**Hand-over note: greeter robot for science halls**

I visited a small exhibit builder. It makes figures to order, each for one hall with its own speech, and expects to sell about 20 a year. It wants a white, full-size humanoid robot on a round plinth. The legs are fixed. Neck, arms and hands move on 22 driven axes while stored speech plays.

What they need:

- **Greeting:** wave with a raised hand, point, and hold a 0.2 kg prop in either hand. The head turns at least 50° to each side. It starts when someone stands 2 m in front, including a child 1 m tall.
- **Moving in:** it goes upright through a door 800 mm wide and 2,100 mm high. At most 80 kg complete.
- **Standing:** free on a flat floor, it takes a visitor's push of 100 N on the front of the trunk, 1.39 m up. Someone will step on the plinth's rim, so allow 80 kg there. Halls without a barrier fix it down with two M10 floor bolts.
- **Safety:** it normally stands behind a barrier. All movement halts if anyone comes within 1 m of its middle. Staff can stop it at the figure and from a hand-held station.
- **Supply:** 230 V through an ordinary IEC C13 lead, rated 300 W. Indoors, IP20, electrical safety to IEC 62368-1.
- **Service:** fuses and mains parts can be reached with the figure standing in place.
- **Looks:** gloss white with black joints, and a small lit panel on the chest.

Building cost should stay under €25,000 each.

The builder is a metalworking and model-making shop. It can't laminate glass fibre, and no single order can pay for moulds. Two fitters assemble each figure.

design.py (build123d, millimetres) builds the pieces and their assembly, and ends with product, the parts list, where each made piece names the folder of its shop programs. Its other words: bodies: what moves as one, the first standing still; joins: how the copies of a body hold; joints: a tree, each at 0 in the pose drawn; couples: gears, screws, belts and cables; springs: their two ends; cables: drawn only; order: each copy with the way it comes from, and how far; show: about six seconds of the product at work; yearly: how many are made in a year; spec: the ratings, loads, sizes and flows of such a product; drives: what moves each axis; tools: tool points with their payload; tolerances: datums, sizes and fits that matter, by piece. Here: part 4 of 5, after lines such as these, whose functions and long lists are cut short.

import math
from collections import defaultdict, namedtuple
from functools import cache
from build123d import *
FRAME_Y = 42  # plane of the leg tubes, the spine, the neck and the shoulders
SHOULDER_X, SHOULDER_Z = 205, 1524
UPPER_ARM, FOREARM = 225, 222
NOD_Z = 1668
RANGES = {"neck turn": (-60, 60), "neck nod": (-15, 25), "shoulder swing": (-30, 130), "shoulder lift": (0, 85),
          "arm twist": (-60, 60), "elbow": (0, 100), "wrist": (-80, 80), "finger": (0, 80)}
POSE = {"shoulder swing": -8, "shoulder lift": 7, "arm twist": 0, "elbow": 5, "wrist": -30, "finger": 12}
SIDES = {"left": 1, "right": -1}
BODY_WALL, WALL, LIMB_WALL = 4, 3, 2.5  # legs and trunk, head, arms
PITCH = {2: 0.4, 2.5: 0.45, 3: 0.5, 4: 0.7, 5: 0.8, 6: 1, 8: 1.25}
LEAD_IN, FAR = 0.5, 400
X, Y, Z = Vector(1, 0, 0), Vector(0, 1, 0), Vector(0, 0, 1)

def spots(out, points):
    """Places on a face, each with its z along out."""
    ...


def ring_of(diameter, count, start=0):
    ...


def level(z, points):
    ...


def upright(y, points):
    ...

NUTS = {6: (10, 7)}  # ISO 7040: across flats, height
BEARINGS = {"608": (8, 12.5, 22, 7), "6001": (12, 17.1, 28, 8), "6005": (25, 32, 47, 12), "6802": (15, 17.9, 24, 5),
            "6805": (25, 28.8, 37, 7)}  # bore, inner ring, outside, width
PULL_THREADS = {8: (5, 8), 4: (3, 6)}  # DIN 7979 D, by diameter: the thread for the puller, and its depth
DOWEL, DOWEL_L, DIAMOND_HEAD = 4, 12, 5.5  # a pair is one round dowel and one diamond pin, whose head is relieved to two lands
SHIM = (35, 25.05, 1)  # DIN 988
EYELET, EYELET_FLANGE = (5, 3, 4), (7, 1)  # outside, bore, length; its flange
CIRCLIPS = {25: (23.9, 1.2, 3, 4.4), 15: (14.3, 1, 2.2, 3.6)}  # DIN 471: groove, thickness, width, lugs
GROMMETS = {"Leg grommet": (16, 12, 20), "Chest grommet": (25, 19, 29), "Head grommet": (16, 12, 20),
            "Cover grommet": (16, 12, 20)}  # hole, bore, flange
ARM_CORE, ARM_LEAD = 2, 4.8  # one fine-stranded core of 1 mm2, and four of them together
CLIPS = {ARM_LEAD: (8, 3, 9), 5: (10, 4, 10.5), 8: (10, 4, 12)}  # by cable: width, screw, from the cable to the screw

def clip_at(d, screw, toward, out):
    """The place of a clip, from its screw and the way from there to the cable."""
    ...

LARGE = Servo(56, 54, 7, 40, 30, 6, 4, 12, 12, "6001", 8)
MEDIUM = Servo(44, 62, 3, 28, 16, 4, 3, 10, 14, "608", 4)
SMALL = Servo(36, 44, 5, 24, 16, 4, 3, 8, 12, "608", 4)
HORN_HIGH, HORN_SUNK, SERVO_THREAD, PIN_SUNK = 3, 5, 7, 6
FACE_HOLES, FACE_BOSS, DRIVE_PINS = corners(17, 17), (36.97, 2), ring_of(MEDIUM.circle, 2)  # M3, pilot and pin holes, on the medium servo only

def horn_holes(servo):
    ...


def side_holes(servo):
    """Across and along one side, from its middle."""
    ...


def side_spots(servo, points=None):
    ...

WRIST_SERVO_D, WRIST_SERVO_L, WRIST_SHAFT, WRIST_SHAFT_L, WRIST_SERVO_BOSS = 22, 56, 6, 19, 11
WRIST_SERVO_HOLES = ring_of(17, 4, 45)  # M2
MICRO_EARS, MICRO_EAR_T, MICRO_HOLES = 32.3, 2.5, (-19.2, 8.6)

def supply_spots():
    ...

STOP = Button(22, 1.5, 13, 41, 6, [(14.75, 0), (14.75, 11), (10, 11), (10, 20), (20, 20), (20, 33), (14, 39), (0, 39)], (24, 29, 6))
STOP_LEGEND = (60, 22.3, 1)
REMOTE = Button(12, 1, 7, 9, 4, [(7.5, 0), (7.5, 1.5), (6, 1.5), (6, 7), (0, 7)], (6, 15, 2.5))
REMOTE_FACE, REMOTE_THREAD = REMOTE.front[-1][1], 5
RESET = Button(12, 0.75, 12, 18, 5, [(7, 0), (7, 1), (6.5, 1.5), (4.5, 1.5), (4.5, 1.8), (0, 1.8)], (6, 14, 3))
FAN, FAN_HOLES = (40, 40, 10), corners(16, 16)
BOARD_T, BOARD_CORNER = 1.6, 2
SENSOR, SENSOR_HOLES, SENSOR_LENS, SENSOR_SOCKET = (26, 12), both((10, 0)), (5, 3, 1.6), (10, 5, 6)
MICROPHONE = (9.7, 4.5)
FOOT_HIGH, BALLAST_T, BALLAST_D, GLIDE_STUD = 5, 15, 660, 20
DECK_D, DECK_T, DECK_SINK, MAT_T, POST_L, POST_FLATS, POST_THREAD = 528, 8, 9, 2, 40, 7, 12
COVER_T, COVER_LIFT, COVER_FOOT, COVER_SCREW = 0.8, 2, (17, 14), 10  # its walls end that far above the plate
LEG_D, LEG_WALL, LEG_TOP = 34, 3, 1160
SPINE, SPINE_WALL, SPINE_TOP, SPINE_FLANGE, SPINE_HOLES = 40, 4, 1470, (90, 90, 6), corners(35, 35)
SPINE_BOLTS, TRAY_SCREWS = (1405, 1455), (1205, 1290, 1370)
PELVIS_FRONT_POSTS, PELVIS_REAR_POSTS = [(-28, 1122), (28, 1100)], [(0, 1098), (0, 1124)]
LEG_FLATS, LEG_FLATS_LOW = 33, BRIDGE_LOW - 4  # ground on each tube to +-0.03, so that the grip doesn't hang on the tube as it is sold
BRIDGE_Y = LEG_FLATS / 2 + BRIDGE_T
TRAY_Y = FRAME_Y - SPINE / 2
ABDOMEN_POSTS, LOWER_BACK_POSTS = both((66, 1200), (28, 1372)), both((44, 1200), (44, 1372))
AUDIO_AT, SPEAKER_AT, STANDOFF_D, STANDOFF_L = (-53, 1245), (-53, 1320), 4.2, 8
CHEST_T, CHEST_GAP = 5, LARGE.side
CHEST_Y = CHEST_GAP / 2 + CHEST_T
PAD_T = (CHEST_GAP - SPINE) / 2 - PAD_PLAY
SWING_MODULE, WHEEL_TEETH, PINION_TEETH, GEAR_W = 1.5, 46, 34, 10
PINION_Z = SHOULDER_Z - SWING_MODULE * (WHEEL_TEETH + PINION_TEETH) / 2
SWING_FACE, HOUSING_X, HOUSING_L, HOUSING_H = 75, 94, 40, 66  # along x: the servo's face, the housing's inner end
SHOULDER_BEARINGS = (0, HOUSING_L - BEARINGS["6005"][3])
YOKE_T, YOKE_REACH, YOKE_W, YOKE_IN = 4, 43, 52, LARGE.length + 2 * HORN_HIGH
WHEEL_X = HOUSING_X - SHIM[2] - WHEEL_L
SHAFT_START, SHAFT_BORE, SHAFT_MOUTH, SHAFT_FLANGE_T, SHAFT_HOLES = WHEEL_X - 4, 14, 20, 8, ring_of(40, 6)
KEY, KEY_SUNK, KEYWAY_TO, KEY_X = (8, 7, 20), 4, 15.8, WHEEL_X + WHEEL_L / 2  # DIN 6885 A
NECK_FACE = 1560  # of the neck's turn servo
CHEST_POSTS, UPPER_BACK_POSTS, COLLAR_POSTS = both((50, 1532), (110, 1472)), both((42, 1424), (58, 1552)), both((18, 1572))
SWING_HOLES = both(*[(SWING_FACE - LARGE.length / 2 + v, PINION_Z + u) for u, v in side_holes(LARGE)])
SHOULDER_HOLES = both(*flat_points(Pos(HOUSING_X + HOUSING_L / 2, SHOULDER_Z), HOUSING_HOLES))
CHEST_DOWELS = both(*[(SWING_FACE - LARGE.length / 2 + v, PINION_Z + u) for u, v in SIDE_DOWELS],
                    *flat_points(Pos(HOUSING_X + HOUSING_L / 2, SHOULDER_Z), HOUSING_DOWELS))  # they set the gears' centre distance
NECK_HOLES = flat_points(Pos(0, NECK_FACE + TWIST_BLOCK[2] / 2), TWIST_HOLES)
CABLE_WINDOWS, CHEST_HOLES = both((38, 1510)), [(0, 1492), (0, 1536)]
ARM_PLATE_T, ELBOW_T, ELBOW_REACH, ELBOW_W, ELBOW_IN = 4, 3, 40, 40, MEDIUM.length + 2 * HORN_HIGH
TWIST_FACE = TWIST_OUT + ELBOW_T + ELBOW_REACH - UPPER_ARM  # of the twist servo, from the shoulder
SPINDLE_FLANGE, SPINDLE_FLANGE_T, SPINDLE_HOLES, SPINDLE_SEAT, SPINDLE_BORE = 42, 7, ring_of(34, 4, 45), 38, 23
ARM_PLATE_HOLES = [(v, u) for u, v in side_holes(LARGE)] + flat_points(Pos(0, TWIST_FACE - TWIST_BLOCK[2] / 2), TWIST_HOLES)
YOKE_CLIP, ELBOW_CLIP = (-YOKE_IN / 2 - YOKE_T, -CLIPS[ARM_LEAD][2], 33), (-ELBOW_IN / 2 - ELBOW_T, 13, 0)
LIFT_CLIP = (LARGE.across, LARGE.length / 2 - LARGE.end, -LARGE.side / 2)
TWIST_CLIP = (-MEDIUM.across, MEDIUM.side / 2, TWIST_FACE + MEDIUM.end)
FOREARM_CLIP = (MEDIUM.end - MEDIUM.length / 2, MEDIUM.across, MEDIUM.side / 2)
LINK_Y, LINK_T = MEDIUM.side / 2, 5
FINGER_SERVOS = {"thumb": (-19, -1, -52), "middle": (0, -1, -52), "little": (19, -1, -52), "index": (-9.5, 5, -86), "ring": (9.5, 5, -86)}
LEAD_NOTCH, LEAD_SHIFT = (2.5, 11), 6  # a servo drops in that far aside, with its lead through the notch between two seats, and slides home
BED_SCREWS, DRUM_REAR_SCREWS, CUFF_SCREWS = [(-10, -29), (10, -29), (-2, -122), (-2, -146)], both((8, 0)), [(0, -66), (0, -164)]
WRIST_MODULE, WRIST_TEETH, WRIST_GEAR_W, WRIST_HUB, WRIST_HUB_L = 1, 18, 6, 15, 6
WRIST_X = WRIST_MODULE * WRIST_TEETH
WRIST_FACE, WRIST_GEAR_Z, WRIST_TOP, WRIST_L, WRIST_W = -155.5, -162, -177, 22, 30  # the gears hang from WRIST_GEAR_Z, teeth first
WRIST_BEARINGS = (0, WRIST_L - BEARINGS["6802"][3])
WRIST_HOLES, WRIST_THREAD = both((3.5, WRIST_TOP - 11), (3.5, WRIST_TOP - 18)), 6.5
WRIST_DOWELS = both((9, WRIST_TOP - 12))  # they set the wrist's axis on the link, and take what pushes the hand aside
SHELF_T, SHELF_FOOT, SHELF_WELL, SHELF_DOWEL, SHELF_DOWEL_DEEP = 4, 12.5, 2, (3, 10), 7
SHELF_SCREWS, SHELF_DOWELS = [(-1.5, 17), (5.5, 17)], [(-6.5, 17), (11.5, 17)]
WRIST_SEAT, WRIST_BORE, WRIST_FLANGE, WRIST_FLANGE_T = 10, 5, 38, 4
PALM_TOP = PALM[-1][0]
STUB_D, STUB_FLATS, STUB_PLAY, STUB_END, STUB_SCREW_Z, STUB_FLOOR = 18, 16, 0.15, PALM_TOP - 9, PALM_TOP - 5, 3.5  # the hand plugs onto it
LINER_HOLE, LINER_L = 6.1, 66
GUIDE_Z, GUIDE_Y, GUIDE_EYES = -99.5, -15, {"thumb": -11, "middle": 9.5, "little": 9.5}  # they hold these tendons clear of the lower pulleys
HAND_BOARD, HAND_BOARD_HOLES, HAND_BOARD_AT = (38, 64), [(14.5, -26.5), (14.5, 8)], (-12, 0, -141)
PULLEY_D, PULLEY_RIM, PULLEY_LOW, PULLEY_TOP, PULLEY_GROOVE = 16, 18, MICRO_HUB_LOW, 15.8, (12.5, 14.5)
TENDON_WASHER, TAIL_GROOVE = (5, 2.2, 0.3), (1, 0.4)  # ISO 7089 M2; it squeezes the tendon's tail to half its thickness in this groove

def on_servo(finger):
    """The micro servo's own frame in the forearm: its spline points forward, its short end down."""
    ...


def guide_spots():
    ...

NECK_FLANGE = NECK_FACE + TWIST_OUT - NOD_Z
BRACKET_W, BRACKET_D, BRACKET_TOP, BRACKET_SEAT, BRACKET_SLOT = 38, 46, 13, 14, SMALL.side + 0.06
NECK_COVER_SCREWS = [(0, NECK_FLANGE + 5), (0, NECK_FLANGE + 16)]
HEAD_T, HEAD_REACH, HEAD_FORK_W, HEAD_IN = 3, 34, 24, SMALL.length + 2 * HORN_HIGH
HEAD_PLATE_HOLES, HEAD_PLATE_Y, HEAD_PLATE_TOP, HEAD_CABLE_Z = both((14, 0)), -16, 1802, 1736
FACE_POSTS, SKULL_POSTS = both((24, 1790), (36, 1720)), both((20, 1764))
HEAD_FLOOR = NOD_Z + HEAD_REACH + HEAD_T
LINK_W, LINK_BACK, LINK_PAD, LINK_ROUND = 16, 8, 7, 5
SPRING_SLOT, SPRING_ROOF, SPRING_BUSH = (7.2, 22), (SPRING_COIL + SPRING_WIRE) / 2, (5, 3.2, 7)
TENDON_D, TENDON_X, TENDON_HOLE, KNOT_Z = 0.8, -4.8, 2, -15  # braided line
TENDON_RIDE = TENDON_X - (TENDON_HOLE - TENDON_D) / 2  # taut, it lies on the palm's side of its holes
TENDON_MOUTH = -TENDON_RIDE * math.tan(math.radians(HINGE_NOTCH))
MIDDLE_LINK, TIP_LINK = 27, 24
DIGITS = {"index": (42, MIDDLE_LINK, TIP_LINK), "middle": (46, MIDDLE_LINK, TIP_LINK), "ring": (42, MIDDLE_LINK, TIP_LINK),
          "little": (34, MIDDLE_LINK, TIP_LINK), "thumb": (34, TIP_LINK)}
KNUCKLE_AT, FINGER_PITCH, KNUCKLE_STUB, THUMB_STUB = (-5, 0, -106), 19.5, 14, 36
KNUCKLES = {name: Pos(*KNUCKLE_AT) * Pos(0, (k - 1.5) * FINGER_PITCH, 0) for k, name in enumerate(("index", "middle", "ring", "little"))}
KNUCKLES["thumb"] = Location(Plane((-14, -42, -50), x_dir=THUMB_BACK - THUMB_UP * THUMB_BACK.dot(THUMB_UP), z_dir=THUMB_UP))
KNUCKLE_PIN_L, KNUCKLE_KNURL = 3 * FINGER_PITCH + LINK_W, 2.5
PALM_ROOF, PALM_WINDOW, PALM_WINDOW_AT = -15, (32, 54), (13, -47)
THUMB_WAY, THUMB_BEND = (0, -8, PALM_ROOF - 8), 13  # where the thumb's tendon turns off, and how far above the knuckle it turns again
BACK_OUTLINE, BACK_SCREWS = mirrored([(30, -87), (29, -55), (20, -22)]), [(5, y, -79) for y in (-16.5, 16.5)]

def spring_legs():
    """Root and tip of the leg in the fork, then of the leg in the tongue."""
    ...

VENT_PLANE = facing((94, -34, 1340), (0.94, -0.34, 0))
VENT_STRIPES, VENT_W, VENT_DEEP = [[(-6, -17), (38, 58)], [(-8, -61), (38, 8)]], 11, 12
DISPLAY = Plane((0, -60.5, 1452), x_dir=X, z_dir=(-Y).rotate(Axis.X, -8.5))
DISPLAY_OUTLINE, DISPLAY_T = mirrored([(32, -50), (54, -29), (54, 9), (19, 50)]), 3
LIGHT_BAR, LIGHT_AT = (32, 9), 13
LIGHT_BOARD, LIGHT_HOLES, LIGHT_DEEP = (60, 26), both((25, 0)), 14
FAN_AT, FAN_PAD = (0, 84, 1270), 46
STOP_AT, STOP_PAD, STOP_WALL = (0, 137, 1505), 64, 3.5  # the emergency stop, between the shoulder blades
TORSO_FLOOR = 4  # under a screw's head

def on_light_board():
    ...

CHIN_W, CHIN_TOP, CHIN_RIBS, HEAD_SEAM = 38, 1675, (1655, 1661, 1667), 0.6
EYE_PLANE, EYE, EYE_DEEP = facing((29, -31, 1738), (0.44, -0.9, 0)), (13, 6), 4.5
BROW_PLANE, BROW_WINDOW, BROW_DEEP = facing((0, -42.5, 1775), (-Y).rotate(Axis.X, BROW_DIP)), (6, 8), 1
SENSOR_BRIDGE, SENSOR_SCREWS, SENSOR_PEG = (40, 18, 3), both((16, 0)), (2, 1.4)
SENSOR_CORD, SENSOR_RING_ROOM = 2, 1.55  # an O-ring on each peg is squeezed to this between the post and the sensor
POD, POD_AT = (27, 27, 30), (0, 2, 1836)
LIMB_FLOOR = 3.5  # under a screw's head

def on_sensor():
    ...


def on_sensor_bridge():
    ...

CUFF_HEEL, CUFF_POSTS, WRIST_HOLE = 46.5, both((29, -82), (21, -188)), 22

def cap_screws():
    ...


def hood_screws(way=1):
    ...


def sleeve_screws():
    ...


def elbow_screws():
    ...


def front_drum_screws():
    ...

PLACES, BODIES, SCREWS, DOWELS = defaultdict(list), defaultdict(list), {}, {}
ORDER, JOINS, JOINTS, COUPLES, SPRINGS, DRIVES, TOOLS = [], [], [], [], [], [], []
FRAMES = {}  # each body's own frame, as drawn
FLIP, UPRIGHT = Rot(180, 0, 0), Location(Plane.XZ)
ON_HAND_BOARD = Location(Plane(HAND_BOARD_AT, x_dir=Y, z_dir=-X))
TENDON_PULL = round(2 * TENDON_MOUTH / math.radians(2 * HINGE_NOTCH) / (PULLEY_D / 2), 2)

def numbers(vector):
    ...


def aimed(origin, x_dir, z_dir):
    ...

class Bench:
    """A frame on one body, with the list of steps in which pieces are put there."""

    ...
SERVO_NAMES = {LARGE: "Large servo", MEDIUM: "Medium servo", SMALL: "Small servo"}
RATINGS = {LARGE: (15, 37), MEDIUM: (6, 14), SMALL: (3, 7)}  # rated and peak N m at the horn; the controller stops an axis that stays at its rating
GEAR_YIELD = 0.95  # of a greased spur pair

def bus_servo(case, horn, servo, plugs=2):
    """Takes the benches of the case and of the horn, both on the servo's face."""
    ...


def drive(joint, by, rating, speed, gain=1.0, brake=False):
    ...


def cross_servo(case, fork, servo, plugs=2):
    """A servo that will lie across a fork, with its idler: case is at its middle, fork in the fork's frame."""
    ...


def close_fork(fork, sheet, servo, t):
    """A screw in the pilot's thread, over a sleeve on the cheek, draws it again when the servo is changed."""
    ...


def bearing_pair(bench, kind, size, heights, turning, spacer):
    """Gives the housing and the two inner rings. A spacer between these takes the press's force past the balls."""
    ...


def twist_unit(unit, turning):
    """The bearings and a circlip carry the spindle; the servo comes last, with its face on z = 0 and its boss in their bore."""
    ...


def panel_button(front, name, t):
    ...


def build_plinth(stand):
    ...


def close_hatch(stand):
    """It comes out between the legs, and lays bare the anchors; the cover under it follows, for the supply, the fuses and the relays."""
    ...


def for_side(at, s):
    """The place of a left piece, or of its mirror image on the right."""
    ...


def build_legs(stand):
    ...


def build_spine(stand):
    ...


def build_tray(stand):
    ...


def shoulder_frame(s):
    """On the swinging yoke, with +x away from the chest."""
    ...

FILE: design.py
def swing_drive(chest, side, s):
    body, joint, swing = f"{side} shoulder", f"{side} shoulder swing", POSE["shoulder swing"]
    unit = chest.aside().at(aimed((0, FRAME_Y, SHOULDER_Z), Z, X * s))
    _, inners = bearing_pair(unit.at(Pos(0, 0, HOUSING_X)), "Shoulder housing", "6005", SHOULDER_BEARINGS, body, "Shoulder spacer")
    turning = unit.on(body).at(Rot(0, 0, -s * swing))
    shaft = turning.put("Shoulder shaft")
    for inner in inners:
        turning.fix(inner, shaft, "press")
    turning.put("Shim ring", Pos(0, 0, HOUSING_X - SHIM[2]), -Z, 35)
    turning.put("Key", aimed((BEARINGS["6005"][0] / 2 - KEY_SUNK, 0, KEY_X), Z, X), X, 20)
    wheel = turning.put("Swing wheel", Pos(0, 0, WHEEL_X), -Z, 35)
    turning.put("Circlip 25", Pos(0, 0, WHEEL_X - CIRCLIPS[25][1]), -Z, 10)
    chest.take(unit, Y, 80)

    ratio = WHEEL_TEETH / PINION_TEETH
    servo = chest.aside().at(aimed((s * SWING_FACE, FRAME_Y, PINION_Z), Y * s, X * s))
    horn = servo.on(f"{side} swing pinion").at(Rot(0, 0, s * swing * ratio))
    pair = bus_servo(servo, horn, LARGE)
    gear = horn.aside()  # its dowel is pressed in on an anvil, so that the servo takes none of the force
    pinion = gear.put("Swing pinion", Pos(0, 0, HORN_HIGH))
    gear.dowel(LARGE.pilot, 16, [Pos(0, 0, HORN_HIGH + GEAR_W + 1)], pinion)
    horn.take(gear, Z, 20)
    horn.screw("Cap", 4, 16, spots(Z, level(HORN_HIGH + GEAR_W, horn_holes(LARGE))))
    chest.take(servo, -Z, 110)
    Bench(shoulder_frame(s), body, None).axis(side, "shoulder swing", "stand", -X * s)
    horn.hinge(f"{side} swing pinion", "stand", -Z * s)
    COUPLES.append({"follows": f"{side} swing pinion", "drive": joint, "ratio": -ratio, "between": [pinion, wheel]})
    drive(joint, pair, RATINGS[LARGE], 45, GEAR_YIELD * ratio, brake=True)


def build_chest(stand):
    chest = stand.aside()
    front = chest.put("Front chest plate", Pos(0, FRAME_Y - CHEST_GAP / 2, 0) * UPRIGHT)
    for side, s in SIDES.items():
        swing_drive(chest, side, s)
    chest.pin_pairs(Y, upright(FRAME_Y - CHEST_GAP / 2, sorted(CHEST_DOWELS)), front, PIN_SUNK - 1, through=True)  # a pair for each housing and servo
    neck = chest.aside().at(Pos(0, FRAME_Y, NECK_FACE) * Rot(0, 0, -90))
    drive("neck turn", twist_unit(neck, "neck"), RATINGS[MEDIUM], 60)
    chest.take(neck, Y, 80)
    for s in (-1, 1):
        if s > 0:
            rear = chest.put("Rear chest plate", Pos(0, FRAME_Y + CHEST_Y, 0) * UPRIGHT, Y, 30)
            for grommet in chest.put_all("Chest grommet", spots(Y, upright(FRAME_Y + CHEST_GAP / 2, CABLE_WINDOWS)), 15):
                chest.fix(grommet, rear, "snap")
        chest.screw("Button", 4, 10, spots(Y * s, upright(FRAME_Y + s * CHEST_Y, SWING_HOLES + NECK_HOLES)))
        chest.screw("Button", 5, 12, spots(Y * s, upright(FRAME_Y + s * CHEST_Y, SHOULDER_HOLES)))
    stand.take(chest, Z, 100)
    for y in (FRAME_Y - SPINE / 2, FRAME_Y + SPINE / 2 + PAD_T):
        stand.put("Spine pad", Pos(0, y, 0) * UPRIGHT, -Z, 90)
    stand.screw("Cap", 6, 75, spots(-Y, [(0, FRAME_Y - CHEST_Y, z) for z in SPINE_BOLTS]))
    stand.put_all("Lock nut M6", spots(Y, [(0, FRAME_Y + CHEST_Y, z) for z in SPINE_BOLTS]), 15)


def knuckle(name, s):
    (x, y, z), (a, b, c) = KNUCKLES[name].position, KNUCKLES[name].orientation
    return Location((x, s * y, z), (s * a, b, s * c))


def digit_bodies(side, name):
    return [f"{side} {name}", f"{side} {name} middle"][:len(DIGITS[name]) - 1] + [f"{side} {name} tip"]


def spring_hinge(fork, body):
    """The spring drops into the hinge from the palm's side, with its bush in it."""
    (_, first), (_, second) = spring_legs()
    spring, bush = fork.place("Finger spring"), fork.place("Spring bush", Pos(0, SPRING_BUSH[2] / 2, 0) * UPRIGHT)
    fork.step([spring, bush], -X.rotate(Axis.Y, POSE["finger"] / 2), 15)
    SPRINGS.append({"copy": spring, "from": [fork.body, fork.point(first)], "to": [body, fork.point(second)]})


def pin_hinge(fork, holder, way=-Y):
    fork.fix(fork.put("Hinge pin", Pos(0, LINK_W / 2, 0) * UPRIGHT, way, LINK_W + 2), holder, "press")


def build_digit(hand, side, s, name):
    """Pins a digit's links to each other and sets it in its knuckle."""
    root = hand.at(knuckle(name, s))
    fork, links = root.aside(), []
    for body, length in zip(digit_bodies(side, name), DIGITS[name]):
        link = fork.on(body).at(Rot(0, POSE["finger"], 0))
        links.append(link.put("Finger tip" if length == TIP_LINK else f"Finger link {length}", Pos(), -Z, 25))
        link.hinge(body, fork.body, Y, RANGES["finger"], POSE["finger"])
        if len(links) > 1:
            spring_hinge(fork, body)
            pin_hinge(fork, links[-2])
            # One tendon shuts all hinges of a digit. Each holds 2 N when straight and 6 N when shut, so they share the angle until a link meets something
            COUPLES.append({"follows": body, "drive": f"{side} {name}", "ratio": 1, "cable": True})
        fork = link.at(Pos(0, 0, -length))
    root.take(fork, -Z, 25)
    spring_hinge(root, f"{side} {name}")


def build_hand(hand, side, s):
    palm = hand.put(f"{side.title()} palm")
    hand.fix(hand.put(f"{side.title()} palm pad", Pos(), -X, 15), palm, "glue")
    for name in DIGITS:
        build_digit(hand, side, s, name)
    pin_hinge(hand.at(knuckle("thumb", s)), palm, -Y * s)
    hand.fix(hand.put("Knuckle pin", Pos(*KNUCKLE_AT) * Rot(-90 * s, 0, 0) * Pos(0, 0, -KNUCKLE_PIN_L / 2), Y * s, KNUCKLE_PIN_L + 4), palm, "press")


def wrist_gear(bench, kind, bore, way):
    gear = bench.put(kind, Pos(), way, 20)
    bench.screw("Set", 3, round((WRIST_HUB - bore + 1) / 2), spots(X, [(WRIST_HUB / 2, 0, WRIST_GEAR_W + WRIST_HUB_L / 2)]))
    return gear


def pulley_hand(name):
    """Each tendon leaves its pulley on the side toward the middle of the arm."""
    return 1 if FINGER_SERVOS[name][0] <= 0 else -1


def build_bed(bed, side):
    frame = bed.put("Servo bed")
    for eyelet in bed.put_all("Eyelet", guide_spots(), 8):
        bed.fix(eyelet, frame, "glue")
    horns = {name: bed.at(on_servo(name)).on(f"{side} {name} pulley") for name in DIGITS}
    for name, horn in horns.items():
        seat = horn.on(bed.body)
        pair = [seat.place("Finger servo case"), horn.place("Finger servo horn")]
        seat.step(pair, Z, 40)
        bed.via(X * pulley_hand(name) * LEAD_SHIFT, -Y * 40)
        seat.screw("Tapping", 2.2, 8, [Pos(x, 0, MICRO_EAR_T) for x in MICRO_HOLES])
        drive(f"{side} {name}", pair, (0.3, 0.6), 80, TENDON_PULL)
    for name, horn in horns.items():
        horn.put("Tendon pulley", Pos(), Z, 10)
        horn.put("Tendon washer", Pos(0, 0, PULLEY_TOP), Z, 10)
        horn.screw("Cap", 2, 6, [Pos(0, 0, PULLEY_TOP + TENDON_WASHER[2])])
        horn.hinge(horn.body, bed.body, Z)
        ratio = round(pulley_hand(name) * TENDON_PULL * len(DIGITS[name]), 2)
        COUPLES.append({"follows": horn.body, "drive": f"{side} {name}", "ratio": ratio, "cable": True})


def build_wrist(forearm, hand, side):
    housing, inners = bearing_pair(forearm.at(Pos(0, 0, WRIST_TOP - WRIST_L)), "Wrist housing", "6802", WRIST_BEARINGS, hand.body, "Wrist spacer")
    spindle = hand.put("Wrist spindle", Pos(), -Z, 50)
    for inner in inners:
        hand.fix(inner, spindle, "press")
    hand.put("Circlip 15", Pos(0, 0, FOREARM + WRIST_TOP), Z, 20)
    wheel = wrist_gear(hand.at(Pos(0, 0, FOREARM + WRIST_GEAR_Z) * FLIP), "Wrist wheel", WRIST_SEAT, -Z)
    forearm.dowel(*SHELF_DOWEL, spots(Z, level(WRIST_TOP + SHELF_DOWEL[1] / 2, SHELF_DOWELS)), housing)
    forearm.pin_pairs(Y, upright(LINK_Y, WRIST_DOWELS), housing, LINK_T)

    top = forearm.aside()
    bracket = top.put("Wrist bracket", Pos(0, 0, WRIST_TOP))
    top.fix(top.put("Eyelet", Pos(0, 0, WRIST_FACE), Z, 8), bracket, "glue")
    face = top.at(Pos(WRIST_X, 0, WRIST_FACE) * FLIP)
    shaft = top.on(f"{side} wrist pinion").at(Pos(WRIST_X, 0, 0) * Rot(0, 0, 180 / WRIST_TEETH - POSE["wrist"]))
    pair = [face.place("Wrist servo case"), shaft.place("Wrist servo shaft", Pos(0, 0, WRIST_FACE) * FLIP)]
    top.step(pair, Z, 30)
    face.screw("Cap", 2, 8, spots(Z, level(SHELF_T, WRIST_SERVO_HOLES)))
    pinion = wrist_gear(shaft.at(Pos(0, 0, WRIST_GEAR_Z) * FLIP), "Wrist pinion", WRIST_SHAFT, Z)
    shaft.at(Pos(0, 0, WRIST_GEAR_Z)).hinge(shaft.body, forearm.body, Z)
    forearm.take(top, Z, 30)
    forearm.screw("Cap", 3, 25, spots(Z, level(WRIST_FACE - SHELF_WELL, SHELF_SCREWS)))
    COUPLES.append({"follows": shaft.body, "drive": f"{side} wrist", "ratio": -1, "between": [pinion, wheel]})
    drive(f"{side} wrist", pair, (1.1, 2.6), 90, GEAR_YIELD)


def plug_hand(hand, whole, side, s):
    """Two flats drive the hand, and one screw from behind holds it. It goes on while its back and the cuffs are still off: each tendon is
    knotted in its tip, threaded up through the open palm, the liner and the eyelets, drawn taut round its pulley and clamped under the washer.
    With the five pulley screws eased, the tendons can be set again, or drawn out whole with the hand."""
    hand.put("Tendon liner", Pos(0, 0, STUB_END - LEAD_IN), -Z, LINER_L + 5)
    hand.take(whole, -Z, 20)
    hand.screw("Button", 3, 8, spots(Y * s, [(0, s * (STUB_FLATS / 2 + STUB_FLOOR), STUB_SCREW_Z)]))
    hand.put(f"{side.title()} hand back", Pos(), X, 30)
    hand.screw("Tapping", 2.2, 9.5, spots(X, [(x + LIMB_WALL, y, z) for x, y, z in BACK_SCREWS]))
    TOOLS.append({"on": f"{side.title()} palm-1", "at": hand.point((-30, 0, -90)), "payload_kg": 0.2})


def build_forearm(forearm, fork, side, s):
    hand = forearm.on(f"{side} hand").at(Pos(0, 0, -FOREARM) * Rot(0, 0, POSE["wrist"] + 90 - 90 * s))
    hand.axis(side, "wrist", forearm.body, Z)
    whole = hand.aside()
    build_hand(whole, side, s)
    build_wrist(forearm, hand, side)
    behind = lambda points: spots(Y, upright(LINK_Y + LINK_T, points))
    forearm.put("Forearm link", Pos(0, LINK_Y + LINK_T, 0) * UPRIGHT, Y, 30)
    forearm.screw("Button", 3, 10, behind(WRIST_HOLES))
    bed = forearm.aside()
    build_bed(bed, side)
    forearm.take(bed, -Y, 60)
    forearm.screw("Tapping", 2.9, 13, behind(BED_SCREWS))
    board = forearm.at(ON_HAND_BOARD)
    board.put("Hand board")
    board.screw("Tapping", 2.2, 6.5, spots(Z, level(BOARD_T, HAND_BOARD_HOLES)))
    servo = forearm.aside()
    drive(f"{side} elbow", cross_servo(servo, fork, MEDIUM), RATINGS[MEDIUM], 60)
    servo.clip(ARM_LEAD, clip_at(ARM_LEAD, FOREARM_CLIP, -Y, Z))
    forearm.take(servo, -Y, 60)
    forearm.screw("Button", 3, 10, behind([(v, u) for u, v in side_holes(MEDIUM)]))
    plug_hand(hand, whole, side, s)
    cover(forearm, "Rear drum", Y, upright(LINK_Y + LINK_T, DRUM_REAR_SCREWS))
    cover(forearm, "Rear cuff", Y, upright(LINK_Y + LINK_T, CUFF_SCREWS))
    forearm.put("Front cuff", Pos(), -Y, 50)
    forearm.screw("Tapping", 2.2, 9.5, spots(Y, upright(LIMB_WALL - HEAD_SEAM / 2, CUFF_POSTS)))
    cover(forearm, "Front drum", -Y, front_drum_screws())


def cover(bench, kind, way, points, d=3, length=8, floor=LIMB_FLOOR, travel=70):
    """A shell and the screws in its wells."""
    copy = bench.put(kind, Pos(), way, travel)
    bench.screw("Button", d, length, spots(way, [Vector(p) + way * floor for p in points]))
    return copy


def build_arm(stand, side, s):
    shoulder = Bench(shoulder_frame(s), f"{side} shoulder", stand.steps)
    yoke = shoulder.at(aimed((0, 0, 0), -Y, -X))
    yoke_sheet = yoke.put("Yoke", Pos(), -Z, 40)
    yoke.screw("Button", 5, 12, spots(-Z, level(YOKE_REACH, [(v, u) for u, v in SHAFT_HOLES])))

    outward = shoulder.aside().on(f"{side} upper arm").at(Rot(0, -POSE["shoulder lift"], 0))
    outward.axis(side, "shoulder lift", shoulder.body, -Y)
    upper = outward.at(Rot(0, 0, 90 - 90 * s))
    fork = upper.on(f"{side} elbow fork").at(Pos(0, 0, -UPPER_ARM))
    fork.axis(side, "arm twist", upper.body, Z)
    drive(f"{side} arm twist", twist_unit(upper.at(Pos(0, 0, TWIST_FACE) * Rot(0, 180, 0)), fork.body), RATINGS[MEDIUM], 60)
    upper.clip(ARM_LEAD, clip_at(ARM_LEAD, TWIST_CLIP, X, Y))
    fork_sheet = fork.put("Elbow fork", Pos(), -Z, 30)
    fork.screw("Button", 4, 10, spots(-Z, level(ELBOW_REACH, SPINDLE_HOLES)))
    forearm = fork.aside().on(f"{side} forearm").at(Rot(-POSE["elbow"], 0, 0))
    forearm.axis(side, "elbow", fork.body, -X)
    build_forearm(forearm, fork, side, s)
    fork.take(forearm, -Z, 80)
    close_fork(fork, fork_sheet, MEDIUM, ELBOW_T)
    fork.clip(ARM_LEAD, clip_at(ARM_LEAD, ELBOW_CLIP, Z, -X), 6)
    for name, way in (("Left", X), ("Right", -X)):
        cover(fork, f"{name} elbow cover", way, [(way.X * x, y, z) for x, y, z in elbow_screws()])

    lift = outward.aside()
    drive(f"{side} shoulder lift", cross_servo(lift.at(Rot(0, 0, -90) * FLIP), yoke, LARGE), RATINGS[LARGE], 45, brake=True)
    lift.clip(5, clip_at(5, LIFT_CLIP, -X, -Z))
    for way in (-1, 1):
        x = way * (LARGE.side + ARM_PLATE_T) / 2
        outward.put("Arm plate", aimed((x - ARM_PLATE_T / 2, 0, 0), Y, X), X * way, 30)
        if way < 0:
            outward.take(lift, X, 70)
        outward.screw("Button", 4, 10, spots(X * way, [(x + way * ARM_PLATE_T / 2, y, z) for y, z in ARM_PLATE_HOLES]))
    cover(outward, "Inner hood", -X, hood_screws(-1), length=6, floor=LIMB_WALL)
    shoulder.take(outward, X, 100)
    close_fork(yoke, yoke_sheet, LARGE, YOKE_T)
    yoke.clip(ARM_LEAD, clip_at(ARM_LEAD, YOKE_CLIP, Y, -X), 6)
    outward = Bench(outward.frame, outward.body, stand.steps)
    cover(outward, "Hood", X, hood_screws(), length=6, floor=LIMB_WALL)
    for bench, kind, points in ((shoulder, "cap", cap_screws()), (outward, "sleeve", sleeve_screws())):
        for name, way in (("Front", -Y), ("Rear", Y)):
            cover(bench, f"{name} {kind}", way, [(x, -way.Y * y, z) for x, y, z in points])

def build_head(stand):
    neck = stand.on("neck").at(Pos(0, FRAME_Y, NOD_Z))
    fork, head = neck.on("head"), stand.on("head")
    neck.axis("", "neck turn", "stand", Z)
    fork.axis("", "neck nod", "neck", X)
    neck.put("Neck bracket")
    neck.screw("Cap", 4, 20, spots(Z, level(NECK_FLANGE + BRACKET_SEAT, SPINDLE_HOLES)))
    servo = neck.aside()
    drive("neck nod", cross_servo(servo, fork, SMALL, plugs=1), RATINGS[SMALL], 45)
    neck.take(servo, Z, 50)
    for s in (-1, 1):
        neck.screw("Button", 3, 10, spots(Y * s, [(v, s * BRACKET_D / 2, u) for u, v in side_holes(SMALL)]))
    close_fork(fork, fork.put("Head fork"), SMALL, HEAD_T)
    for turned in (0, 180):
        cover(neck.at(Rot(0, 0, turned)), "Neck cover", -Y, upright(-BRACKET_D / 2, NECK_COVER_SCREWS))
    sheet = head.put("Head plate", Pos(0, FRAME_Y + HEAD_PLATE_Y, HEAD_FLOOR))
    fork.screw("Button", 3, 6, spots(Z, level(HEAD_REACH + 2 * HEAD_T, HEAD_PLATE_HOLES)))
    head.fix(head.put("Head grommet", Pos(0, FRAME_Y + HEAD_PLATE_Y + HEAD_T, HEAD_CABLE_Z) * UPRIGHT, Y, 15), sheet, "snap")

    face = head.aside()
    mask = face.put("Face mask")
    face.fix(face.put("Chin", Pos(), -Y, 30), mask, "glue")
    for side, s in SIDES.items():
        eye = face.at(for_side(Location(EYE_PLANE), s))
        face.fix(eye.put("Eye", Pos(0, 0, -EYE_DEEP), Z, 20), mask, "glue")
        face.fix(face.put(f"{side.title()} temple", Pos(), X * s, 20), mask, "glue")
    face.fix(face.put("Brow window", Location(BROW_PLANE.offset(-BROW_DEEP)), -Y, 20), mask, "glue")
    face.at(on_sensor()).put("Presence sensor", Pos(), Z, 20)
    holder = face.aside()
    holder.put("Sensor bridge", on_sensor_bridge())
    holder.at(on_sensor()).put_all("Sensor ring", spots(Z, level(BOARD_T + SENSOR_RING_ROOM / 2, SENSOR_HOLES)), 10, -Z)
    bridge = face.at(on_sensor_bridge())
    bridge.take(holder, Z, 20)
    bridge.screw("Tapping", 2.2, 8, spots(Z, level(SENSOR_BRIDGE[2], SENSOR_SCREWS)))
    pod = face.aside()
    case = pod.put("Crown pod")
    pod.fix(pod.put("Microphone", Pos(*POD_AT) * Pos(0, 0, POD[2] - 3 - MICROPHONE[1]), -Z, 35), case, "glue")
    face.take(pod, Z, 35)
    face.fix(case, mask, "glue")
    head.take(face, -Y, 110)
    head.screw("Tapping", 2.9, 13, spots(Y, upright(FRAME_Y + HEAD_PLATE_Y + HEAD_T, FACE_POSTS)))
    cover(head, "Skull", Y, upright(FRAME_Y + HEAD_PLATE_Y + HEAD_T, SKULL_POSTS), floor=TORSO_FLOOR, travel=90)


def build_skin(stand):
    stand.put("Front pelvis", Pos(), -Y, 130)
    stand.screw("Tapping", 3.5, 16, spots(Y, upright(FRAME_Y - LEG_FLATS / 2, PELVIS_FRONT_POSTS)))
    abdomen = stand.aside()
    panel = abdomen.put("Abdomen")
    for side, s in SIDES.items():
        abdomen.fix(abdomen.put(f"{side.title()} flank vent"), panel, "glue")
        abdomen.via(Vector(-s * VENT_PLANE.z_dir.X, -VENT_PLANE.z_dir.Y) * (2 * VENT_DEEP + 2), Y * 100)
    stand.take(abdomen, -Y, 130)
    stand.screw("Tapping", 3.5, 16, spots(Y, upright(TRAY_Y, ABDOMEN_POSTS)))
    chest = stand.aside()
    panel = chest.put("Chest")
    pane = chest.at(Location(DISPLAY.offset(-DISPLAY_T)))
    pane.fix(pane.put("Display", Pos(), Z, 20), panel, "glue")
    pane.fix(pane.put("Light bar", Pos(0, LIGHT_AT, 0), Z, 20), panel, "glue")
    light = chest.at(on_light_board())
    light.put("Light board", Pos(), -Z, 20)
    light.screw("Tapping", 2.2, 6.5, spots(-Z, level(0, LIGHT_HOLES)))
    stand.take(chest, -Y, 130)
    stand.screw("Tapping", 3.5, 19, spots(Y, upright(FRAME_Y - CHEST_GAP / 2, CHEST_POSTS)))
    collar = cover(stand, "Collar", -Y, upright(FRAME_Y - CHEST_Y, COLLAR_POSTS), floor=TORSO_FLOOR)
    stand.fix(stand.put("Front flare", Pos(), -Y, 60), collar, "glue")
    blades = stand.aside()
    back = blades.put("Upper back")
    stop = blades.at(spots(Y, [STOP_AT])[0])
    stop.put("Stop legend", Pos(), Z, 10)
    panel_button(stop.at(Pos(0, 0, STOP_LEGEND[2])), "Stop button", STOP_LEGEND[2] + STOP_WALL)
    stand.take(blades, Y, 110)
    stand.screw("Button", 4, 10, spots(Y, upright(FRAME_Y + CHEST_Y + TORSO_FLOOR, UPPER_BACK_POSTS)))
    stand.fix(stand.put("Rear flare", Pos(), Y, 60), back, "glue")
    cover(stand, "Rear pelvis", Y, upright(FRAME_Y + BRIDGE_Y, PELVIS_REAR_POSTS), 4, 8, TORSO_FLOOR)
    back = stand.aside()
    back.put("Lower back")
    fan = back.at(Pos(*FAN_AT) * UPRIGHT)
    fan.put("Fan", Pos(), Z, 20)
    fan.screw("Tapping", 2.9, 16, spots(Z, level(FAN[2], FAN_HOLES)))
    stand.take(back, Y, 90)
    stand.screw("Button", 3, 8, spots(Y, upright(TRAY_Y + TORSO_FLOOR, LOWER_BACK_POSTS)))


def build_robot():
    stand = Bench(Pos(), "stand", [])
    FRAMES["stand"] = stand.frame
    for build in (build_plinth, build_legs, build_spine, build_chest, build_tray):
        build(stand)
    for side, s in SIDES.items():
        build_arm(stand, side, s)
    build_head(stand)
    build_skin(stand)
    close_hatch(stand)
    ORDER.extend(stand.steps)


build_robot()


# ---------------------------------------------------------------- cable ways
# Diameter, colour (one for each core of an open lead), and the points on each body in its own frame; the arm's are those of the left arm.
BUS_LEAD = (ARM_CORE, "red black yellow white")  # 24 V, its return and the RS-485 pair
PLINTH_CABLES = {
    "live": (2.5, "brown", {"stand": [(18, 273, 35), (18, 260, 35), (26, 245, 39), (49, 231, 46), (63, 208, 43), (63, 164, 31), (61.7, 131, 23.7),
        (61.7, 119, 23.7), (59, 86, 29), (52, 53, 38), (49.8, 30, 41), (49.8, 16, 41)]}),
    "neutral": (2.5, "blue", {"stand": [(18, 273, 49), (18, 260, 49), (26, 246, 50), (51, 232, 51), (65, 209, 47), (67, 166, 32), (64.3, 131, 23.7),
        (64.3, 119, 23.7), (57, 74, 43), (45, 60, 42), (40.2, 30, 41), (40.2, 16, 41)]}),
    "earth": (2.5, "green", {"stand": [(43.5, 273, 42), (43.5, 261, 42), (40, 250, 37), (27, 250, 26), (12, 252, 22.3), (2, 252, 22.3)]}),
    "supply earth": (2.5, "green", {"stand": [(46, 60, 22.3), (46, 53, 22.3), (45, 47, 23), (31, 29, 40), (30.8, 24, 41), (30.8, 16, 41)]}),
    "feed": (6, "black", {"stand": [(-12, 15, 42.5), (-12, 28, 42.5), (-8, 52, 40), (-8, 65, 40)]}),
    "return": (3.6, "black", {"stand": [(11.8, 16, 41.5), (11.8, 28, 41.5), (16, 65, 51), (19, 100, 54), (18, 179, 55), (19, 207, 54), (31, 215, 48),
        (44, 207, 41), (46.5, 199, 40), (46.5, 190, 40)]}),
    "fused": (6, "black", {"stand": [(0, 111, 40), (0, 125, 40), (1, 164, 30), (7, 201, 28), (-4, 218, 31), (-17, 222, 34), (-32, 215, 37),
        (-37, 206, 39), (-38.5, 197, 40), (-38.5, 190, 40)]}),
    "relay link": (5.5, "black", {"stand": [(-22.5, 190, 40), (-22.5, 203, 40), (-16, 217, 41), (0, 224, 43), (16, 217, 41), (22.5, 203, 40),
        (22.5, 190, 40)]}),
    "remote stop": (4, "red", {"stand": [(-22, 294, 42), (-22, 284, 42), (-14, 262, 46), (6, 237, 52), (11, 218, 48), (14, 205, 42), (14.5, 197, 40),
        (14.5, 190, 40)]}),
    "reset button": (4, "black", {"stand": [(-54, 285, 42), (-54, 276, 42), (-46, 255, 46), (-22, 233, 52), (-15, 219, 48), (-14, 206, 42),
        (-14.5, 197, 40), (-14.5, 190, 40)]}),
    "power": (8, "black", {"stand": [(30.5, 190, 40), (30.5, 197, 40), (31, 203, 40), (40, 224, 37), (55, 233, 33), (69, 234, 30), (90, 226, 28),
        (102, 207, 27), (98, 160, 26), (98, 121, 25.2), (98, 109, 25.2), (96, 81, 31), (104, 57, 36), (123, 44, 39), (143, 42, 47), (159, 44, 73),
        (149, 42, 129), (114, 42, 560), (87, 42, 1011), (80.2, 42, 1104), (76.9, 42, 1146), (72, 40, 1184), (60, 36, 1222)]}),
    "signal": (5, "grey", {"stand": [(-54.5, 190, 40), (-54.5, 197, 40), (-53, 209, 39), (-56, 222, 36), (-69, 231.5, 29), (-85, 227, 24),
        (-97, 206, 23), (-93, 170, 24), (-93, 131, 23.7), (-93, 119, 23.7), (-92, 86, 26), (-102, 53, 31), (-122, 40, 40), (-141, 39.4, 44),
        (-159, 39, 62), (-146, 40, 130), (-108, 40, 560), (-72, 42, 1010), (-61.5, 42, 1104), (-58, 42, 1146), (-58, 52, 1186), (-46, 66, 1216),
        (0, 71, 1223), (27, 56, 1226), (37, 36, 1228)]}),
    "stop button": (5, "red", {"stand": [(-46.5, 190, 40), (-46.5, 197, 40), (-46, 208, 40), (-52, 228, 37), (-69, 236.5, 31), (-93, 229, 25),
        (-104, 205, 23), (-101, 178, 23.7), (-101, 166, 23.7), (-100, 126, 24), (-98, 86, 26), (-105, 57, 34), (-124, 45, 40), (-141, 44.6, 44),
        (-158, 45, 62), (-152, 44, 130), (-118, 44, 560), (-85, 42, 1010), (-80, 42, 1104), (-77, 42, 1146), (-73, 50, 1195), (-58, 66, 1260),
        (-42, 76, 1330), (-28, 88, 1385), (-8, 98, 1430), (0, 93, 1470), (0, 93, 1503)]}),
    "guard": (4, "grey", {"stand": [(30, 36, 1297), (30, 46, 1297), (24, 62, 1294), (-6, 69, 1275), (-44, 56, 1240), (-60, 41, 1195), (-74, 35, 1149),
        (-78, 35, 1105), (-79, 35, 1010), (-114, 35, 560), (-147, 34, 130), (-154, 37, 77), (-140, 42, 48), (-130, 42, 46), (-108, 65, 50),
        (-122, 116, 27), (-121, 165, 23), (-122, 199, 28), (-139, 207, 37), (-153, 200.5, 40), (-161, 192.5, 40)]}),
    "guard right": (4, "grey", {"stand": [(-192.5, 161, 40), (-201, 152.5, 40), (-223, 113, 26), (-228, 60, 24), (-228, -60, 24), (-223, -113, 26),
        (-201, -152.5, 40), (-192.5, -161, 40)]}),
    "guard front": (4, "grey", {"stand": [(-161, -192.5, 40), (-152.5, -201, 40), (-114, -221, 28), (-60, -223, 24), (60, -223, 24), (114, -221, 28),
        (152.5, -201, 40), (161, -192.5, 40)]}),
    "guard left": (4, "grey", {"stand": [(192.5, -161, 40), (201, -152.5, 40), (223, -113, 26), (228, -60, 24), (228, 60, 24), (223, 113, 26),
        (201, 152.5, 40), (192.5, 161, 40)]}),
}
TRUNK_CABLES = {
    "left arm": (*BUS_LEAD, {"stand": [(68, 39, 1343.5), (68, 52, 1343.5), (65, 69, 1352), (53, 80, 1383), (30, 86, 1415), (27, 98, 1486),
        (38, 77, 1505), (43, 62, 1504), (46, 52, 1500), (48, 46, 1497)]}),
    "right arm": (*BUS_LEAD, {"stand": [(38, 39, 1343.5), (38, 52, 1343.5), (29, 71, 1349), (0, 79, 1373), (-24, 85, 1415), (-28, 98, 1486),
        (-38, 77, 1505), (-44, 62, 1504), (-47, 52, 1500), (-48, 46, 1497)]}),
    "neck": (4.3, "black", {"stand": [(53, 38, 1340), (46, 59, 1346), (25, 82, 1375), (17, 89, 1420), (22, 94, 1489), (32, 77, 1508), (33, 64, 1517),
        (25, 48, 1529)]}),
    "nod": (4.3, "black", {"stand": [(25, 38.5, 1535), (39, 35, 1543), (57, 30, 1558), (58, 26, 1575), (46, 26, 1590), (34, 33, 1599)],
        "neck": [(25, 2, -62), (15, 24, -47), (11, 27, -25), (6, 32, 5), (3, 22, 17), (0, 6, 21)]}),
    "sensor": (1, "red black yellow white", {"stand": [(30, 36, 1310), (23, 61, 1316), (-5, 75, 1345), (-14, 90, 1420), (-19, 93, 1491),
        (-33, 74, 1510), (-35, 57, 1529), (-53, 50, 1552), (-59, 45, 1571), (-45, 36, 1587), (-32, 37, 1598)], "neck": [(-24, 6, -59), (-15, 23, -46),
        (-9, 28, -20), (-8, 28, 10)], "head": [(-5, 24, 36), (-2, 7, 60), (0, -14, 68), (0, -44, 94), (0, -63, 106), (0, -75.4, 106.1)]}),
    "microphone": (1, "white black", {"stand": [(-53, 36, 1263), (-48, 56, 1270), (-24, 72, 1330), (-19, 90, 1420), (-22, 91, 1489), (-37, 72, 1512),
        (-39, 58, 1531), (-56, 52, 1552), (-64, 46, 1572), (-47, 37, 1589), (-34, 38, 1599)], "neck": [(-27, 8, -58), (-19, 23, -46), (-13, 28, -20),
        (-12, 28, 10)], "head": [(-9, 25, 38), (-3, 8, 65), (0, -15, 71), (-1, -37, 104), (0, -40, 160), (0, -40, 190.5)]}),
    "light": (1.2, "red black", {"stand": [(76, 36, 1310), (78, 51, 1321), (80, 50, 1372), (76, 30, 1398), (56, -1, 1419), (26, -6, 1437),
        (15, -23, 1450), (12, -38.3, 1454.7)]}),
    "audio": (4, "grey", {"stand": [(30, 36, 1262), (25, 55, 1255), (0, 70, 1240), (-36, 56, 1230), (-53, 36, 1227)]}),
    "speaker": (1.2, "red black", {"stand": [(-59, 36, 1263), (-63, 46, 1270), (-66, 49, 1286), (-62, 34, 1303)]}),
    "fan": (1, "red black", {"stand": [(30, 36, 1286), (31, 54, 1286), (27, 70, 1284), (20, 79, 1282)]}),
}
# The lead is clipped on both sides of the lift and of the elbow, and bows round each axis outside its fork, where nothing sweeps past it.
# Its loose cores take the swing in the shaft's bore, and a coil of one turn takes the arm's twist; both are laid at the middle of their range.
ARM_CABLES = {
    "lift": (*BUS_LEAD, {"stand": [(48, 38.5, 1497), (48, 38.5, 1501), (49, 39, 1510), (58, 41, 1522), (78, 42, 1525)], "shoulder": [(-84, -3, 0),
        (-66, 5, 0), (-59, 17, 0), (-51, 31, 0), (-44, 36, 0), (-37, 37.6, 0), (-29, 37.6, 0)], "upper arm": [(2, 44, -3), (8, 43, -21), (5, 33, -30),
        (1.5, 20, -31.7), (1.5, 10, -31.7), (3, 4, -31.5)]}),
    "twist": (*BUS_LEAD, {"upper arm": [(-3.5, 0, -32)], "twist unit": [(-2, 12, -39), (-2, 24, -49), (1, 26, -63), (3, 25.5, -73), (3.5, 25.5, -80)]}),
    "elbow": (*BUS_LEAD, {"twist unit": [(-3, 25.5, -88), (-1, 25.6, -96), (-1, 25.6, -105), (-6, 28, -126), (-19, 27, -149), (-31, 4, -161),
        (-22, -21, -162), (-3, -33, -161)], "elbow fork": [(33, 3, 63), (17, 20, 60), (0, 25, 56), (-23, 25, 45), (-31, 28, 36), (-36, 31, 26),
        (-40, 24, 11), (-40.6, 17, 9), (-40.6, 9, 9)], "forearm": [(-43, -9, -4), (-45, 2, -22), (-38, 22, -17), (-28, 26, -7), (-26, 29, 7),
        (-26, 23, 22), (-29, 17, 26), (-29, 8, 27), (-21, 1, 25.6), (-13, 1, 25.6), (-4, 2.5, 25.5)]}),
    "hand board": (*BUS_LEAD, {"forearm": [(4, -3.5, 25.5), (10, -3.5, 25.5), (21, 2, 27), (26, 11, 28), (27, 23, 22), (26, 28, 4), (28, 25, -19),
        (23, 30, -35), (9, 30, -47), (-8, 31, -61), (-21, 31, -79), (-28, 23, -105), (-25, 20, -133), (-28, 16, -150), (-27, -7, -154),
        (-19, -10, -136), (-18.3, 3, -129), (-18.3, 11, -129)]}),
    "thumb": (0.9, "brown red orange", {"forearm": [(-19, 12, -58), (-18, 15, -68), (-19, 15, -97), (-22, 2, -106), (-21, -9, -111),
        (-19.6, -13.5, -113)]}),
    "index": (0.9, "brown red orange", {"forearm": [(-9.5, 18, -92), (-13, 14, -98), (-17, 7, -104), (-19, -1, -110), (-19.6, -4.5, -113)]}),
    "middle": (0.9, "brown red orange", {"forearm": [(0, 12, -58), (1, 15, -68), (-2, 18, -95), (-8, 14, -103), (-14, 8, -107), (-19, 5.5, -112),
        (-19.6, 5.5, -113)]}),
    "ring": (0.9, "brown red orange", {"forearm": [(9.5, 18, -92), (4, 18, -98), (-7, 17, -104), (-23, 9, -106), (-26, -4, -112), (-22, -11, -117),
        (-19.6, -13.5, -119)]}),
    "little": (0.9, "brown red orange", {"forearm": [(19, 12, -58), (19, 14, -69), (17, 17, -94), (9, 19, -103), (-7, 20, -106), (-23, 15, -105),
        (-27, 2, -112), (-22, -3, -117), (-19.6, -4.5, -119)]}),
    "wrist": (0.9, "brown red orange", {"forearm": [(14, 9.5, -103), (8, 13, -103), (-4, 18, -105), (-20, 11, -111), (-20, 6, -117),
        (-19.6, 5.5, -119)]}),
}


def cable(d, colour, points, core=0, cores=1):
    """Takes (body, place) pairs, and runs smoothly through them; the cores of an open lead lie round that line."""
    chords = [b - a for (_, a), (_, b) in zip(points, points[1:])]
    ways = [chords[0], *(a / a.length * b.length + b / b.length * a.length for a, b in zip(chords, chords[1:])), chords[-1]]
    aside, through, off = Vector(1, 2, 3), [], d / 2 / math.sin(math.pi / cores) if cores > 1 else 0
    for (body, p), way in zip(points, (way.normalized() for way in ways)):
        aside = (aside - way * aside.dot(way)).normalized()
        through.append([body, numbers(p + aside.rotate(Axis((0, 0, 0), way), 360 * core / cores) * off), numbers(way)])
    return {"d": d, "finish": f"{colour} rubber", "through": through}


def on_body(part, point, side=None):
    """A point of the left side, or its counterpart on that side."""
    s, (x, y, z) = SIDES.get(side, 1), point
    body = part if part in FRAMES else f"{side} {part.replace('twist unit', 'upper arm')}"
    mirror = {"stand": (s * x, y, z), "twist unit": (s * x, s * y, z), "hand": (x, s * y, z)}
    return body, (FRAMES[body] * Pos(*mirror.get(part, point))).position


def laid(table, side=None):
    return [cable(d, colour, [on_body(part, p, side) for part, points in way.items() for p in points], core, len(colours.split()))
            for d, colours, way in table.values() for core, colour in enumerate(colours.split())]


def tendon(side, name):
    """From the pulley down the wrist's liner, through the palm and the links, to the knot in the tip."""
    (x, y, z), hand = FINGER_SERVOS[name], pulley_hand(name)
    x, y = x + hand * PULLEY_D / 2, y - sum(PULLEY_GROOVE) / 2
    u, v = ring_of(2, len(DIGITS))[list(DIGITS).index(name)]
    at_knuckle = lambda up, across=TENDON_X: (KNUCKLES[name] * Pos(across, 0, up)).position
    bore = [Vector(THUMB_WAY) + (at_knuckle(THUMB_BEND) - Vector(THUMB_WAY)) * t for t in (0, 0.1, 0.9, 1)]
    palm = bore if name == "thumb" else [at_knuckle(KNUCKLE_STUB + 4), at_knuckle(KNUCKLE_STUB - 2)]
    eye = [((GUIDE_EYES[name] + x) / 2, GUIDE_Y + 0.5, GUIDE_Z - down) for down in (0, EYELET[2] - 1)] if name in GUIDE_EYES else []
    points = [(f"{side} {name} pulley", on_body("forearm", (x, y, z), side)[1])]
    points += [on_body("forearm", p, side) for p in (*eye, (u, v, WRIST_FACE + 1), (u, v, WRIST_GEAR_Z))]
    points += [on_body("hand", p, side) for p in ((0, 0, PALM_TOP + 8), (0, 0, PALM_ROOF + 2), *palm, at_knuckle(TENDON_MOUTH, TENDON_RIDE))]
    for body, length in zip(digit_bodies(side, name), DIGITS[name]):
        points += [on_body(body, (TENDON_RIDE, 0, down)) for down in (-TENDON_MOUTH, KNOT_Z if length == TIP_LINK else TENDON_MOUTH - length)]
    return cable(TENDON_D, "grey", points)


# Rails, each with its source, and what hangs on them:
#   230 V, 4 A fuse: inlet and switch to the supply by "live" and "neutral", on fully insulated receptacles. "earth" goes straight to its own
#       stud on the steel frame, and "supply earth" from a second stud to the supply. Every terminal and tab of the plinth lies under the steel covers.
#   24 V, 14.6 A: "feed" takes it to the fuse block: 15 A for the drives, 2 A for the logic, 1 A for the stop circuit.
#       The minus core of "power" meets the coils' on a relay's tab, and "return" runs from there to the supply.
#   24 V logic, 1 A: by "fused" and "power" to the controller. It stays on after a stop, and feeds fan, light and the guard radars.
#   24 V drives, 9 A: the same cables (2.5 mm2), through both stop relays in series ("relay link"). Each coil runs through its own contact of the
#       "stop button" on the back and of the "remote stop", which takes an attendant's stop button or the bridging plug. The "reset button"
#       latches them again only if both have dropped, and "signal" tells the controller.
#       Several cores share a tab by piggyback receptacles, and each of these cables is drawn to one tab only
#   An arm draws 5.5 A at rated load and 13 A with all its motors at their peak: 10 A slow fuse, 16 A socket, 15 A plugs, and a 17.5 A terminal
#       on the hand board. All four cores of its lead are 1 mm2, which each of these takes.
#       The neck has 2.3 A at its peak, on 3 A and 0.34 mm2. The controller sets the servos' current limits so that their sum stays within the 9 A.
#   Each bus servo has its driver, encoder and brake output inside, and shorts its winding when the rail drops, so that an axis without a brake
#       only creeps. 24 V and RS-485 run from plug to plug: "left arm" or "right arm" to the swing servo, then "lift", "twist", "elbow" and
#       "hand board"; "neck" to the turn servo, then "nod".
#   24 V hand, 3 A fuse on each hand board: the "wrist" (0.8 A at its peak), the board's own 5 V, and its converter.
#   7.4 V, 5 A: made there for the five finger servos, "thumb" to "little" (4.1 A at their peak). The board measures it, and eases a stalled grip.
#   5 V, 1 A: made on the controller, for itself, the "sensor" and the "audio" module, which has the "speaker" and the "microphone".
#   The figure stands behind a barrier. The sensor in the brow only starts the greeting, at 2 m, and is not read while the figure moves.
#       The four radars in the plinth hang in a chain on the "guard" cables (logic rail and RS-485). They look outward all round at visitors' legs,
#       below the arms' reach; the controller halts every axis when one reports someone within 1.2 m of the middle, or fails to answer.
CABLES = laid(PLINTH_CABLES) + laid(TRUNK_CABLES) + [c for side in SIDES for c in laid(ARM_CABLES, side) + [tendon(side, name) for name in DIGITS]]


# ---------------------------------------------------------------- list of pieces
WHITE, BLACK, ANODISED, ZINC = "white paint", "black paint", "aluminium", "zinc steel"
PRINTED_WHITE = ["Ring segment", "Panel segment", "Finger tip", "Finger link 27", "Finger link 34", "Finger link 42", "Finger link 46",
                 "Front pelvis", "Rear pelvis", "Abdomen", "Chest", "Collar", "Upper back", "Lower back", "Face mask", "Skull",
                 "Front sleeve", "Rear sleeve", "Front cuff", "Rear cuff",
                 *(f"{side} {name}" for side in ("Left", "Right") for name in ("foot", "shin", "thigh", "palm", "hand back"))]
PRINTED_BLACK = ["Ankle band", "Front flare", "Rear flare", "Neck cover", "Chin", "Eye", "Crown pod", "Front cap", "Rear cap", "Hood", "Inner hood",
                 "Front drum", "Rear drum",
                 *(f"{side} {name}" for side in ("Left", "Right") for name in ("hip insert", "flank vent", "temple", "elbow cover", "palm pad"))]
MADE = {
    **dict.fromkeys(PRINTED_WHITE, ("PA12", WHITE)), **dict.fromkeys(PRINTED_BLACK, ("PA12", BLACK)),
    **dict.fromkeys(["Servo bed", "Tendon pulley", "Sensor bridge"], ("PA12", "light grey plastic")),
    **dict.fromkeys(["Ballast plate", "Leg flange", "Leg tube", "Spine flange", "Spine", "Pelvis angle", "Power panel", "Supply angle", "Head plate",
                     "Anchor boss", "Supply cover", "Inlet cover"], ("mild steel S235", ZINC)),
    **dict.fromkeys(["Yoke", "Elbow fork", "Head fork", "Lintel plate"], ("structural steel S355", ZINC)),
    **dict.fromkeys(["Tray", "Front chest plate", "Rear chest plate", "Spine pad", "Arm plate", "Forearm link", "Shoulder housing", "Twist housing",
                     "Twist spindle", "Wrist housing", "Wrist bracket", "Neck bracket"], ("aluminium 6061-T6", ANODISED)),
    **dict.fromkeys(["Shoulder shaft", "Idler pin 6001", "Idler pin 608", "Wrist spindle", "Wrist wheel", "Wrist pinion", "Bolt spacer",
                     "Twist spacer", "Wrist spacer", "Shoulder spacer"], ("steel C45", "blackened steel")),
    **dict.fromkeys(["Swing wheel", "Swing pinion"], ("alloy steel 42CrMo4", "blackened steel")),
    **dict.fromkeys(["Controller board", "Hand board", "Light board"], ("FR4", "green plastic")),
    **dict.fromkeys(["Deck", "Hatch"], ("aluminium 6061-T6", ANODISED)), **dict.fromkeys(["Deck mat", "Hatch mat"], ("rubber", "black rubber")),
    "Knuckle pin": ("stainless steel 304", "stainless steel"),
    "Finger spring": ("stainless spring steel 301", "stainless steel"), "Display": ("acrylic", "black plastic"), "Brow window": ("acrylic", "#101820 plastic"),
    "Light bar": ("acrylic", "#2f6bff plastic")}


def tapped(places, d, depth, male=False, pitch=None):
    return [{"male": male, "d": d, "pitch": pitch or PITCH[d], "from": numbers(at.position), "to": numbers((at * Pos(0, 0, -depth)).position)} for at in places]


def unit(name, grams, finish="black plastic", threads=(), **more):
    return {"bought": name, "grams": grams, "finish": finish, **({"threads": list(threads)} if threads else {}), **more}


def servo_pieces(servo, grams, words):
    name = f"bus servo 24 V {words}, {RATINGS[servo][0]} N m, steel gears, absolute encoder, RS-485, {servo.side} x {servo.side} x {servo.length}"
    face = tapped(spots(Z, level(0, FACE_HOLES)), 3, SERVO_THREAD) if servo is MEDIUM else []
    return {f"{SERVO_NAMES[servo]} case": unit(name, 0.92 * grams, "dark grey paint", tapped(side_spots(servo), servo.thread, SERVO_THREAD) + face),
            f"{SERVO_NAMES[servo]} horn": unit(name, 0.08 * grams, "aluminium", tapped(spots(Z, level(HORN_HIGH, horn_holes(servo))), servo.thread, SERVO_THREAD))}


def button_pieces(kind, size, name, grams, finish, nut, front=()):
    return {kind: unit(name, grams, finish, [*tapped([Pos()], size.barrel, size.thread, True, size.pitch), *front]),
            f"{kind} nut": unit(f"panel nut M{size.barrel} x {size.pitch}", *nut, tapped([Pos(0, 0, size.nut[2])], size.barrel, size.nut[2], False, size.pitch))}


def dowel_piece(d, length, pull):
    name = f"{'pull dowel DIN 7979 D' if pull else 'dowel ISO 8734'} {d} m6 x {length}, ground steel"
    return unit(name, round(0.0062 * d * d * length * (0.8 if pull else 1), 1), "steel", tapped([Pos()], *PULL_THREADS[d]) if pull else ())


def grommet_piece(kind, t, grams):
    hole, bore, flange = GROMMETS[kind]
    return {kind: unit(f"rubber grommet for a {hole} mm hole, {hole} x {bore}, {t} mm panel", grams, "black rubber", material="rubber", flexible=True)}


WRIST_SERVO = "tubular servo 24 V 8 W, 1.1 N m, planetary gears, shaft in ball bearings, absolute encoder, 22 x 56"
FINGER_SERVO = "micro servo 7.4 V 3 W, 0.3 N m, 270 degrees, metal gears, 23 x 12 x 29"
BOUGHT = {
    **{kind: {"bought": name} for kind, name in SCREWS.items()},
    **{f"Lock nut M{d}": {"bought": f"ISO7040 M{d}"} for d in NUTS},
    **{f"{ring} ring {size}": {"bought": f"BEARING {size}"} for size in BEARINGS for ring in ("Inner", "Outer")},
    **servo_pieces(LARGE, 520, "40 W with brake"), **servo_pieces(MEDIUM, 260, "15 W"), **servo_pieces(SMALL, 150, "8 W"),
    **{kind: dowel_piece(*size) for kind, size in DOWELS.items()},
    **button_pieces("Stop button", STOP, "emergency stop button 22 mm, 40 mm head, twist release, 2 NC", 56, "red plastic", (2, "grey plastic")),
    **button_pieces("Reset button", RESET, "panel push button 12 mm, momentary, flush, 2 A", 6, "stainless steel", (1.3, "stainless steel")),
    **button_pieces("Remote socket", REMOTE, "round panel socket GX12, 4 pins, 5 A", 5, "chrome", (1.7, "chrome"),
                    tapped([Pos(0, 0, REMOTE_FACE)], REMOTE.barrel, REMOTE_THREAD, True, REMOTE.pitch)),
    "Bridging plug": unit("round plug GX12, 4 pins, both pairs bridged", 9, "chrome", tapped([Pos()], REMOTE.barrel, REMOTE_THREAD, False, REMOTE.pitch)),
    "Stop legend": unit("yellow legend disc for a 22 mm emergency stop, 60 x 1", 3, "yellow plastic", material="PC"),
    **grommet_piece("Leg grommet", LEG_WALL, 1.5), **grommet_piece("Chest grommet", CHEST_T, 3.5), **grommet_piece("Head grommet", HEAD_T, 1.5),
    **grommet_piece("Cover grommet", COVER_T, 1.2),
    **{f"Cable clip {d}": unit(f"nylon P-clip {d} mm, {wide} wide, M{screw}, black", 0.6, material="PA6", flexible=True) for d, (wide, screw, _) in CLIPS.items()},
    "Diamond pin": unit(f"diamond locating pin {DOWEL} x {DOWEL_L}, m6 shank, g6 head, hardened and ground steel", 0.9, "steel"),
    "Lock washer": unit("spring lock washer M4, DIN 127 B, 4.1 x 7.6 x 0.9", 0.2, ZINC),
    "Hinge pin": unit("slotted spring pin ISO 13337 3 x 16, light duty, 3.5 kN", 0.3, "oiled spring steel", material="spring steel", flexible=True),
    "Standoff": {"bought": f"STANDOFF M3x{STANDOFF_L}"}, "Tendon washer": {"bought": "ISO7089 M2"},
    "Circlip 25": unit("shaft circlip DIN 471 25 x 1.2, groove 23.9 x 1.3", 1.9, "blackened steel", flexible=True),
    "Circlip 15": unit("shaft circlip DIN 471 15 x 1, groove 14.3 x 1.1", 0.7, "blackened steel", flexible=True),
    "Key": unit("parallel key DIN6885 A 8 x 7 x 20, steel C45", 8, "steel"), "Shim ring": unit("shim ring 25 x 35 x 1, steel, DIN 988", 3.7, "steel"),
    "Eyelet": unit("flanged ceramic thread eyelet, bore 3, 5 x 4", 0.3, "white plastic"),
    "Spring bush": unit("round spacer M3 x 7, bore 3.2, outside 5, nylon", 0.1, "white plastic", material="PA6"),
    "Levelling foot": unit("low levelling glide M8 x 20 with locking patch, base 25 x 5, 100 kg", 14, threads=tapped([FLIP], 8, GLIDE_STUD, True)),
    "Deck post": unit("hexagon standoff M4 x 40, female-female, 7 across flats, brass", 12.8, "brass", tapped([FLIP, Pos(0, 0, POST_L)], 4, POST_THREAD)),
    "Power supply": unit("enclosed power supply 24 V 350 W, 14.6 A, at least 85 % efficient, 215 x 115 x 30", 760, "aluminium", tapped(supply_spots(), 4, 5)),
    "Stop relay": unit("force-guided power relay, 24 V coil with diode, 2 NO 25 A (120 A inrush) + 1 NC, flange mount", 90),
    "Fuse block": unit("covered blade fuse block 32 V, 3 ways, with fuses 15 A, 2 A and 1 A", 50),
    "Mains inlet": unit("IEC 60320 C14 inlet with switch and fuse T4A, 230 V 10 A, snaps into 1.5 mm sheet", 28.5, material="PA6"),
    "Earth tag": unit("bare ring terminal 2.5 mm2, M4", 1.2, "tin", material="copper"),
    "Speaker": unit("loudspeaker 2 inch, square frame, 4 ohm 5 W", 105), "Fan": unit("axial fan 40 x 40 x 10, 24 V 1.2 W, 11 m3/h", 17),
    "Audio module": unit("audio player module 5 V with 3 W amplifier, microphone input and memory card", 14, "green plastic"),
